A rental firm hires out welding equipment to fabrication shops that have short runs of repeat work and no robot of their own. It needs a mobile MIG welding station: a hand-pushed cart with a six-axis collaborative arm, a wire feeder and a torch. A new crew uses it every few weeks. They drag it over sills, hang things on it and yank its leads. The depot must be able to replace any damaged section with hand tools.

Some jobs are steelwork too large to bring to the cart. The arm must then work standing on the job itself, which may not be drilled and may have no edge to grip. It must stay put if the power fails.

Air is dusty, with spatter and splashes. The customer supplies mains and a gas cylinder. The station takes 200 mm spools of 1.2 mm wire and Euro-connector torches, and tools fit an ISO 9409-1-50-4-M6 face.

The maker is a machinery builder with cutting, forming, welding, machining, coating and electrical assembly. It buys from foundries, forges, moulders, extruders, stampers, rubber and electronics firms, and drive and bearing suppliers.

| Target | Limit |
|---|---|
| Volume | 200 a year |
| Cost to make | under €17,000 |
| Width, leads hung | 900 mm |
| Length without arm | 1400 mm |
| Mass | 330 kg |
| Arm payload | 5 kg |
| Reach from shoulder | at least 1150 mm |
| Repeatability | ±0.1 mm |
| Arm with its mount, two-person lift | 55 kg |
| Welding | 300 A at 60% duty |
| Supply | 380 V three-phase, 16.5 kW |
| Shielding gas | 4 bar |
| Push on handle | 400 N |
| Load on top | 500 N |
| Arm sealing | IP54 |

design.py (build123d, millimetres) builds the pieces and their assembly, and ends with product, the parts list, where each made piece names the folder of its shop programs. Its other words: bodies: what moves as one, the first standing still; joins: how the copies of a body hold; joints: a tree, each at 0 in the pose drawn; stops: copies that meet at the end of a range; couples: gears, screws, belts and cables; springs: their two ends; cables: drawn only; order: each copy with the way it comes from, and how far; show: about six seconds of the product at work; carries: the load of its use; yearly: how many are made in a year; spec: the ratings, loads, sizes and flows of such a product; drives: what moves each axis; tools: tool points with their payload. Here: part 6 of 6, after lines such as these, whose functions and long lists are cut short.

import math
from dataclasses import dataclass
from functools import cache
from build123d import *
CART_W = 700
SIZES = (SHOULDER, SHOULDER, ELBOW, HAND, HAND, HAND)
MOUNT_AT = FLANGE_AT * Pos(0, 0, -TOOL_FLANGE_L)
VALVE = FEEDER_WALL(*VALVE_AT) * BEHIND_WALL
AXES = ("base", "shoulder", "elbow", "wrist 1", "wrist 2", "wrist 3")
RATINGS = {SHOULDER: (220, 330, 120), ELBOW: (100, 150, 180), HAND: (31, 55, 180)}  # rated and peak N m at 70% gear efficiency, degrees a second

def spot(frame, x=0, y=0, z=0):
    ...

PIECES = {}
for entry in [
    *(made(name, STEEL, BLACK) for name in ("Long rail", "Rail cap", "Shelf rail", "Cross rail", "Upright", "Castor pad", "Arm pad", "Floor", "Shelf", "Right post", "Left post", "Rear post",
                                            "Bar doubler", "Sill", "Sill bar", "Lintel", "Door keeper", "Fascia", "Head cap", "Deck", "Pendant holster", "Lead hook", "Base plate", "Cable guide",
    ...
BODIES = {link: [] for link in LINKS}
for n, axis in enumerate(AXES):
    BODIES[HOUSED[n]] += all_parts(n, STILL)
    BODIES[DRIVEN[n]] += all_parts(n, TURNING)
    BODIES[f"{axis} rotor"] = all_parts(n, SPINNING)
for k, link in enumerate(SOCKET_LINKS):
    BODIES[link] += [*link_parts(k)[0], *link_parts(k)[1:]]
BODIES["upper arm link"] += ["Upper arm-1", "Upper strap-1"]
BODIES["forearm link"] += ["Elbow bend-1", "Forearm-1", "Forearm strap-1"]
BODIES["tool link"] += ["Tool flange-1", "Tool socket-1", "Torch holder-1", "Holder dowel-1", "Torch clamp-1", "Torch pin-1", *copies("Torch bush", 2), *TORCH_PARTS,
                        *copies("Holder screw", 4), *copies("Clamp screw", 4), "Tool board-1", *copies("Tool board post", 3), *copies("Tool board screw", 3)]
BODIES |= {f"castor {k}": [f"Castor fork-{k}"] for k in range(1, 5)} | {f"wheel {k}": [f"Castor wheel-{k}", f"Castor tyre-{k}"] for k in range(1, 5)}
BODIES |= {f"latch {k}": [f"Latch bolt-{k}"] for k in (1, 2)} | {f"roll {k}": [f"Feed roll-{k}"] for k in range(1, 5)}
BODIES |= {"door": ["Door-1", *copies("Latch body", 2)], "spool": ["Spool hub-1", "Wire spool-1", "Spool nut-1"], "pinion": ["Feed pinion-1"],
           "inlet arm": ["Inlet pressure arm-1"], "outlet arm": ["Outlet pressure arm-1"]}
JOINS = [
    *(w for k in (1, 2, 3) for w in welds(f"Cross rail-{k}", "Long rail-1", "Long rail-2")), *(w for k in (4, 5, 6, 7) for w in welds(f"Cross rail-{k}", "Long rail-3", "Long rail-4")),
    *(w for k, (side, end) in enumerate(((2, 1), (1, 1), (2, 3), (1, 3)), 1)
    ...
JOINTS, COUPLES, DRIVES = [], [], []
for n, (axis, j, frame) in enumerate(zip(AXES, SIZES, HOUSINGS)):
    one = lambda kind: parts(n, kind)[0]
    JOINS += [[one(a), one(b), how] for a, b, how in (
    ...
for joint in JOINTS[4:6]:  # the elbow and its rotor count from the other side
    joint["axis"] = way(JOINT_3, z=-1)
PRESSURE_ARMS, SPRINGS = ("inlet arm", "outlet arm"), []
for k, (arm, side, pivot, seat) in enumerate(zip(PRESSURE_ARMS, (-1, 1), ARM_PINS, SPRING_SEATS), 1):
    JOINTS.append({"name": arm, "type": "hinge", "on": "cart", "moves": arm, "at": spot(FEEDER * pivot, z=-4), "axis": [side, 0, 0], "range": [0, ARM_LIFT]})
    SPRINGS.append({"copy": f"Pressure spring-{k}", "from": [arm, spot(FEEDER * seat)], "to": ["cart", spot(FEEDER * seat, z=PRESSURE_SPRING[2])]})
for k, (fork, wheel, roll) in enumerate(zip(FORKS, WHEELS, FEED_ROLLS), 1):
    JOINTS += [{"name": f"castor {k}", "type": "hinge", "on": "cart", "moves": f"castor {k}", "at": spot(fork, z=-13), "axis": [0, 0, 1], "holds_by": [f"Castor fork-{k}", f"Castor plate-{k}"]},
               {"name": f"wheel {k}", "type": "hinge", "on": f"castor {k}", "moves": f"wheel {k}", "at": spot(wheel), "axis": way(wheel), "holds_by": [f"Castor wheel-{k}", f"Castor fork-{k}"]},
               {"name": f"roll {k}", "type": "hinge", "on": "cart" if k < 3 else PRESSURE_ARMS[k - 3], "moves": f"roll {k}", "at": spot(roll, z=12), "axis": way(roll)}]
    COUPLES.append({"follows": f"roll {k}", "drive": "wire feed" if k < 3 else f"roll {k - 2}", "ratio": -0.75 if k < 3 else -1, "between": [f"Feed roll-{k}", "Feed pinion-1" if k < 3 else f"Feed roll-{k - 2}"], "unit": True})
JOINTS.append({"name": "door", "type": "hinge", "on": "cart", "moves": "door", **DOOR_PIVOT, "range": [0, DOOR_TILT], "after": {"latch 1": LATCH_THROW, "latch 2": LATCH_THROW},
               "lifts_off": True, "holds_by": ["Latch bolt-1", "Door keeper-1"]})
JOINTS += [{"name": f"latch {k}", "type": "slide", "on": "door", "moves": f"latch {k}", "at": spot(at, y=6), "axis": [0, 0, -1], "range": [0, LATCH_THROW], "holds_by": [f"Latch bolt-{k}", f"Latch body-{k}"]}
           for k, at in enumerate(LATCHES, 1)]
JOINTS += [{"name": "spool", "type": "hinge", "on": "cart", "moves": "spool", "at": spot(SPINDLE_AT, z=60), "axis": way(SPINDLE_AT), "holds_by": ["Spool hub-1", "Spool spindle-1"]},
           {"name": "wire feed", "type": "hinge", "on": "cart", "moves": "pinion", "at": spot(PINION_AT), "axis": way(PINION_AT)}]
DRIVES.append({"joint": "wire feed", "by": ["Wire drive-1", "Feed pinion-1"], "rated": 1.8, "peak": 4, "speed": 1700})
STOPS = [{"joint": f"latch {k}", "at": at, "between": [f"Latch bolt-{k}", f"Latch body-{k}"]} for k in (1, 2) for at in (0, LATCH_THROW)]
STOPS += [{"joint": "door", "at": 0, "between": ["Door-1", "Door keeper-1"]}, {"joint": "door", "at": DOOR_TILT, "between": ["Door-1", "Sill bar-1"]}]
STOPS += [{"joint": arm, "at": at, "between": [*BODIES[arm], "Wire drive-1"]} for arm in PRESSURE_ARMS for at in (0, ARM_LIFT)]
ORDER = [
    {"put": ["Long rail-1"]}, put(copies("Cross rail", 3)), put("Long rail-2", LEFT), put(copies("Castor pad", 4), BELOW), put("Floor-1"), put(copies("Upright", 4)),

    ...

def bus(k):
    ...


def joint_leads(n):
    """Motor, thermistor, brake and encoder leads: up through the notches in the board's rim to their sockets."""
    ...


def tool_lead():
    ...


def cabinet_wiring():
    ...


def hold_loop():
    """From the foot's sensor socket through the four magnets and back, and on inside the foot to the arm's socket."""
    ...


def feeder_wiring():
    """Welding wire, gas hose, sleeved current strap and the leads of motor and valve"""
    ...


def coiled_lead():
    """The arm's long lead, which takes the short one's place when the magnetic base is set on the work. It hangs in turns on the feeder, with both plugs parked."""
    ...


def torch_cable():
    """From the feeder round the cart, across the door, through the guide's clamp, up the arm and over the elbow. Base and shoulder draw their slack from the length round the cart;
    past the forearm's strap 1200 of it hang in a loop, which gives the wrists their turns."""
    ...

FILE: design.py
# Rails, and what hangs on them
#   380 V three-phase, 32 A: plug > main switch > breaker C32 > terminal block > source contactor > welding source (25 A), and breaker C6 > cooler (1 A), drive supply (3 A), control supply.
#   Earth: the mains lead's green-yellow core runs unbroken past the switch to the earth block; from there to a screw of its own, on bare metal, in the frame, the rear panel, each side panel and each
#     service cover, and in each unit's lead. The block's foot earths the rail and the galvanised tray.
#   48 V, 10 A on average and 30 A peak, to which the controller keeps the arm: drive supply > breaker C16 > two contactors in series > controller, with the shunt regulator > outlet on the rear panel
#     > short or long arm lead > foot socket > red and black cores, 2.5 mm2 all the way, from board to board > tool board.
#   24 V, 10 A: control supply > controller, pendant, safety relay, contactor coils, the filter fan of the switchgear's bay and the two exhaust fans, which draw air in through the door and side panels.
#   12 V and twice 3.3 V: stepped down on each drive board, for its gate drivers and for the processor and encoder of each of its two channels. CAN: the violet pair, with 120 ohm in the controller and on the tool board.
#   Tool socket: 24 V 0.75 A behind a self-resetting fuse, two digital outputs, two digital and two analogue inputs, all from the tool board (grey lead); neither 48 V nor CAN leaves the arm.
#   Each core of the bus ends in a bullet contact, a socket for plus and a pin for minus; these pass the tubes and channels one by one when a joint is changed.
#   Each joint: motor > three blue wires > three half bridges (24 A peak in the arm, 7 A in the wrist); both encoders > reader > white lead, with five cores for each; winding's thermistor > grey lead;
#     brake, 48 V > two yellow wires > a transistor at each end of the coil, one pulsed by the drive channel, the other on only while the monitor channel permits it and the bus is over 42 V.
#   Hold, 24 V, two channels: the four magnets' sensors in series (yellow leads) > sensor socket > long arm lead > controller's safety input, so that off the cart the arm moves only while all four
#     magnets are on and find enough steel. The short lead, which reaches only the bolted-down base, has a bridge there.
#   Stop: the two channels of the buttons on the deck, the rear panel (yellow leads) and the pendant > safety relay. At once it opens the source contactor, which ends arc, wire and gas, and has the
#     controller ramp the arm down; 0.5 s later it opens both bus contactors, whose break contacts put the shunt's resistor across the bus, so that all brakes close whatever the processors do.
#   Welding, 17 to 32 V, 350 A on 70 mm2: source plus > coupling > sleeved braid > torch cable > wire; work clamp > 4 m of lead > source minus. The source also feeds wire motor and gas valve, 24 V 5 A, by the violet lead.
#   Water: cooler > blue hose > tail of the torch's plug > torch > other tail > red hose > cooler; its flow switch > violet lead > source, which strikes no arc without flow.
#   Gas: the user's cylinder > valve's barb > blue hose > torch socket.
CABLES = [torch_cable(), coiled_lead(), *(lead for k in range(3) for lead in bus(k)), tool_lead(), *(lead for n in range(6) for lead in joint_leads(n)), *cabinet_wiring(), *hold_loop(), *feeder_wiring()]


# ================================================================ at work
def pose(*angles):
    return dict(zip(AXES, angles))


SEAM = [(52.4, 19.4, -28.1, 44, 16.2, -34.5), (61.2, 16.2, -33.3, 48.6, 11.4, -32.4), (71.3, 14.5, -36.5, 53.4, 6.8, -28.8), (82, 14.5, -37.4, 58.2, 2.8, -23.6)]
SHOW = [
    {"move": pose(41, 14, -23, 32, 25, -35), "seconds": 1.1},
    {"move": pose(44.9, 23.9, -21, 39.7, 21.2, -35.3), "seconds": 0.5},
    *({"move": pose(*angles) | {"wire feed": -400 * k, "spool": -50 * k}, "seconds": 0.7, "steady": True} for k, angles in enumerate(SEAM, 1)),
    {"move": pose(81, 2, -39, 48, 5, -23), "seconds": 0.5},
    {"move": pose(0, 0, 0, 0, 0, 0), "seconds": 1.3},
]

product = {
    "name": "Mobile MIG welding cart with a six-axis collaborative arm",
    "yearly": 200,
    "pieces": PIECES,
    "bodies": BODIES,
    "joins": JOINS,
    "joints": JOINTS,
    "stops": STOPS,
    "couples": COUPLES,
    "springs": SPRINGS,
    "drives": DRIVES,
    "tools": [{"on": "Tool flange-1", "at": spot(MOUNT_AT), "payload_kg": 5}],
    "cables": CABLES,
    "order": ORDER,
    "show": SHOW,
    "carries": [{"on": ["Deck-1"], "newtons": 500}],
    "spec": {"grams": 280000, "size": [CART_W, None, None], "volts": 380, "watts": 16500, "mates": [["Tool flange-1", "PCD 50"], ["Foot-1", "PCD 170"]],
             "loads": [{"on": "Push bar-1", "newtons": 400, "way": [0, 1, 0]}, {"on": "Tool flange-1", "newtons": 50, "way": [0, 0, -1]},
                       *({"joint": axis, "newton_metres": RATINGS[j][1]} for axis, j in zip(AXES, SIZES))],
             "flows": [{"of": "shielding gas", "bar": 4, "in": spot(VALVE, z=-28), "out": spot(VALVE, z=48), "bore": 3}]},
}
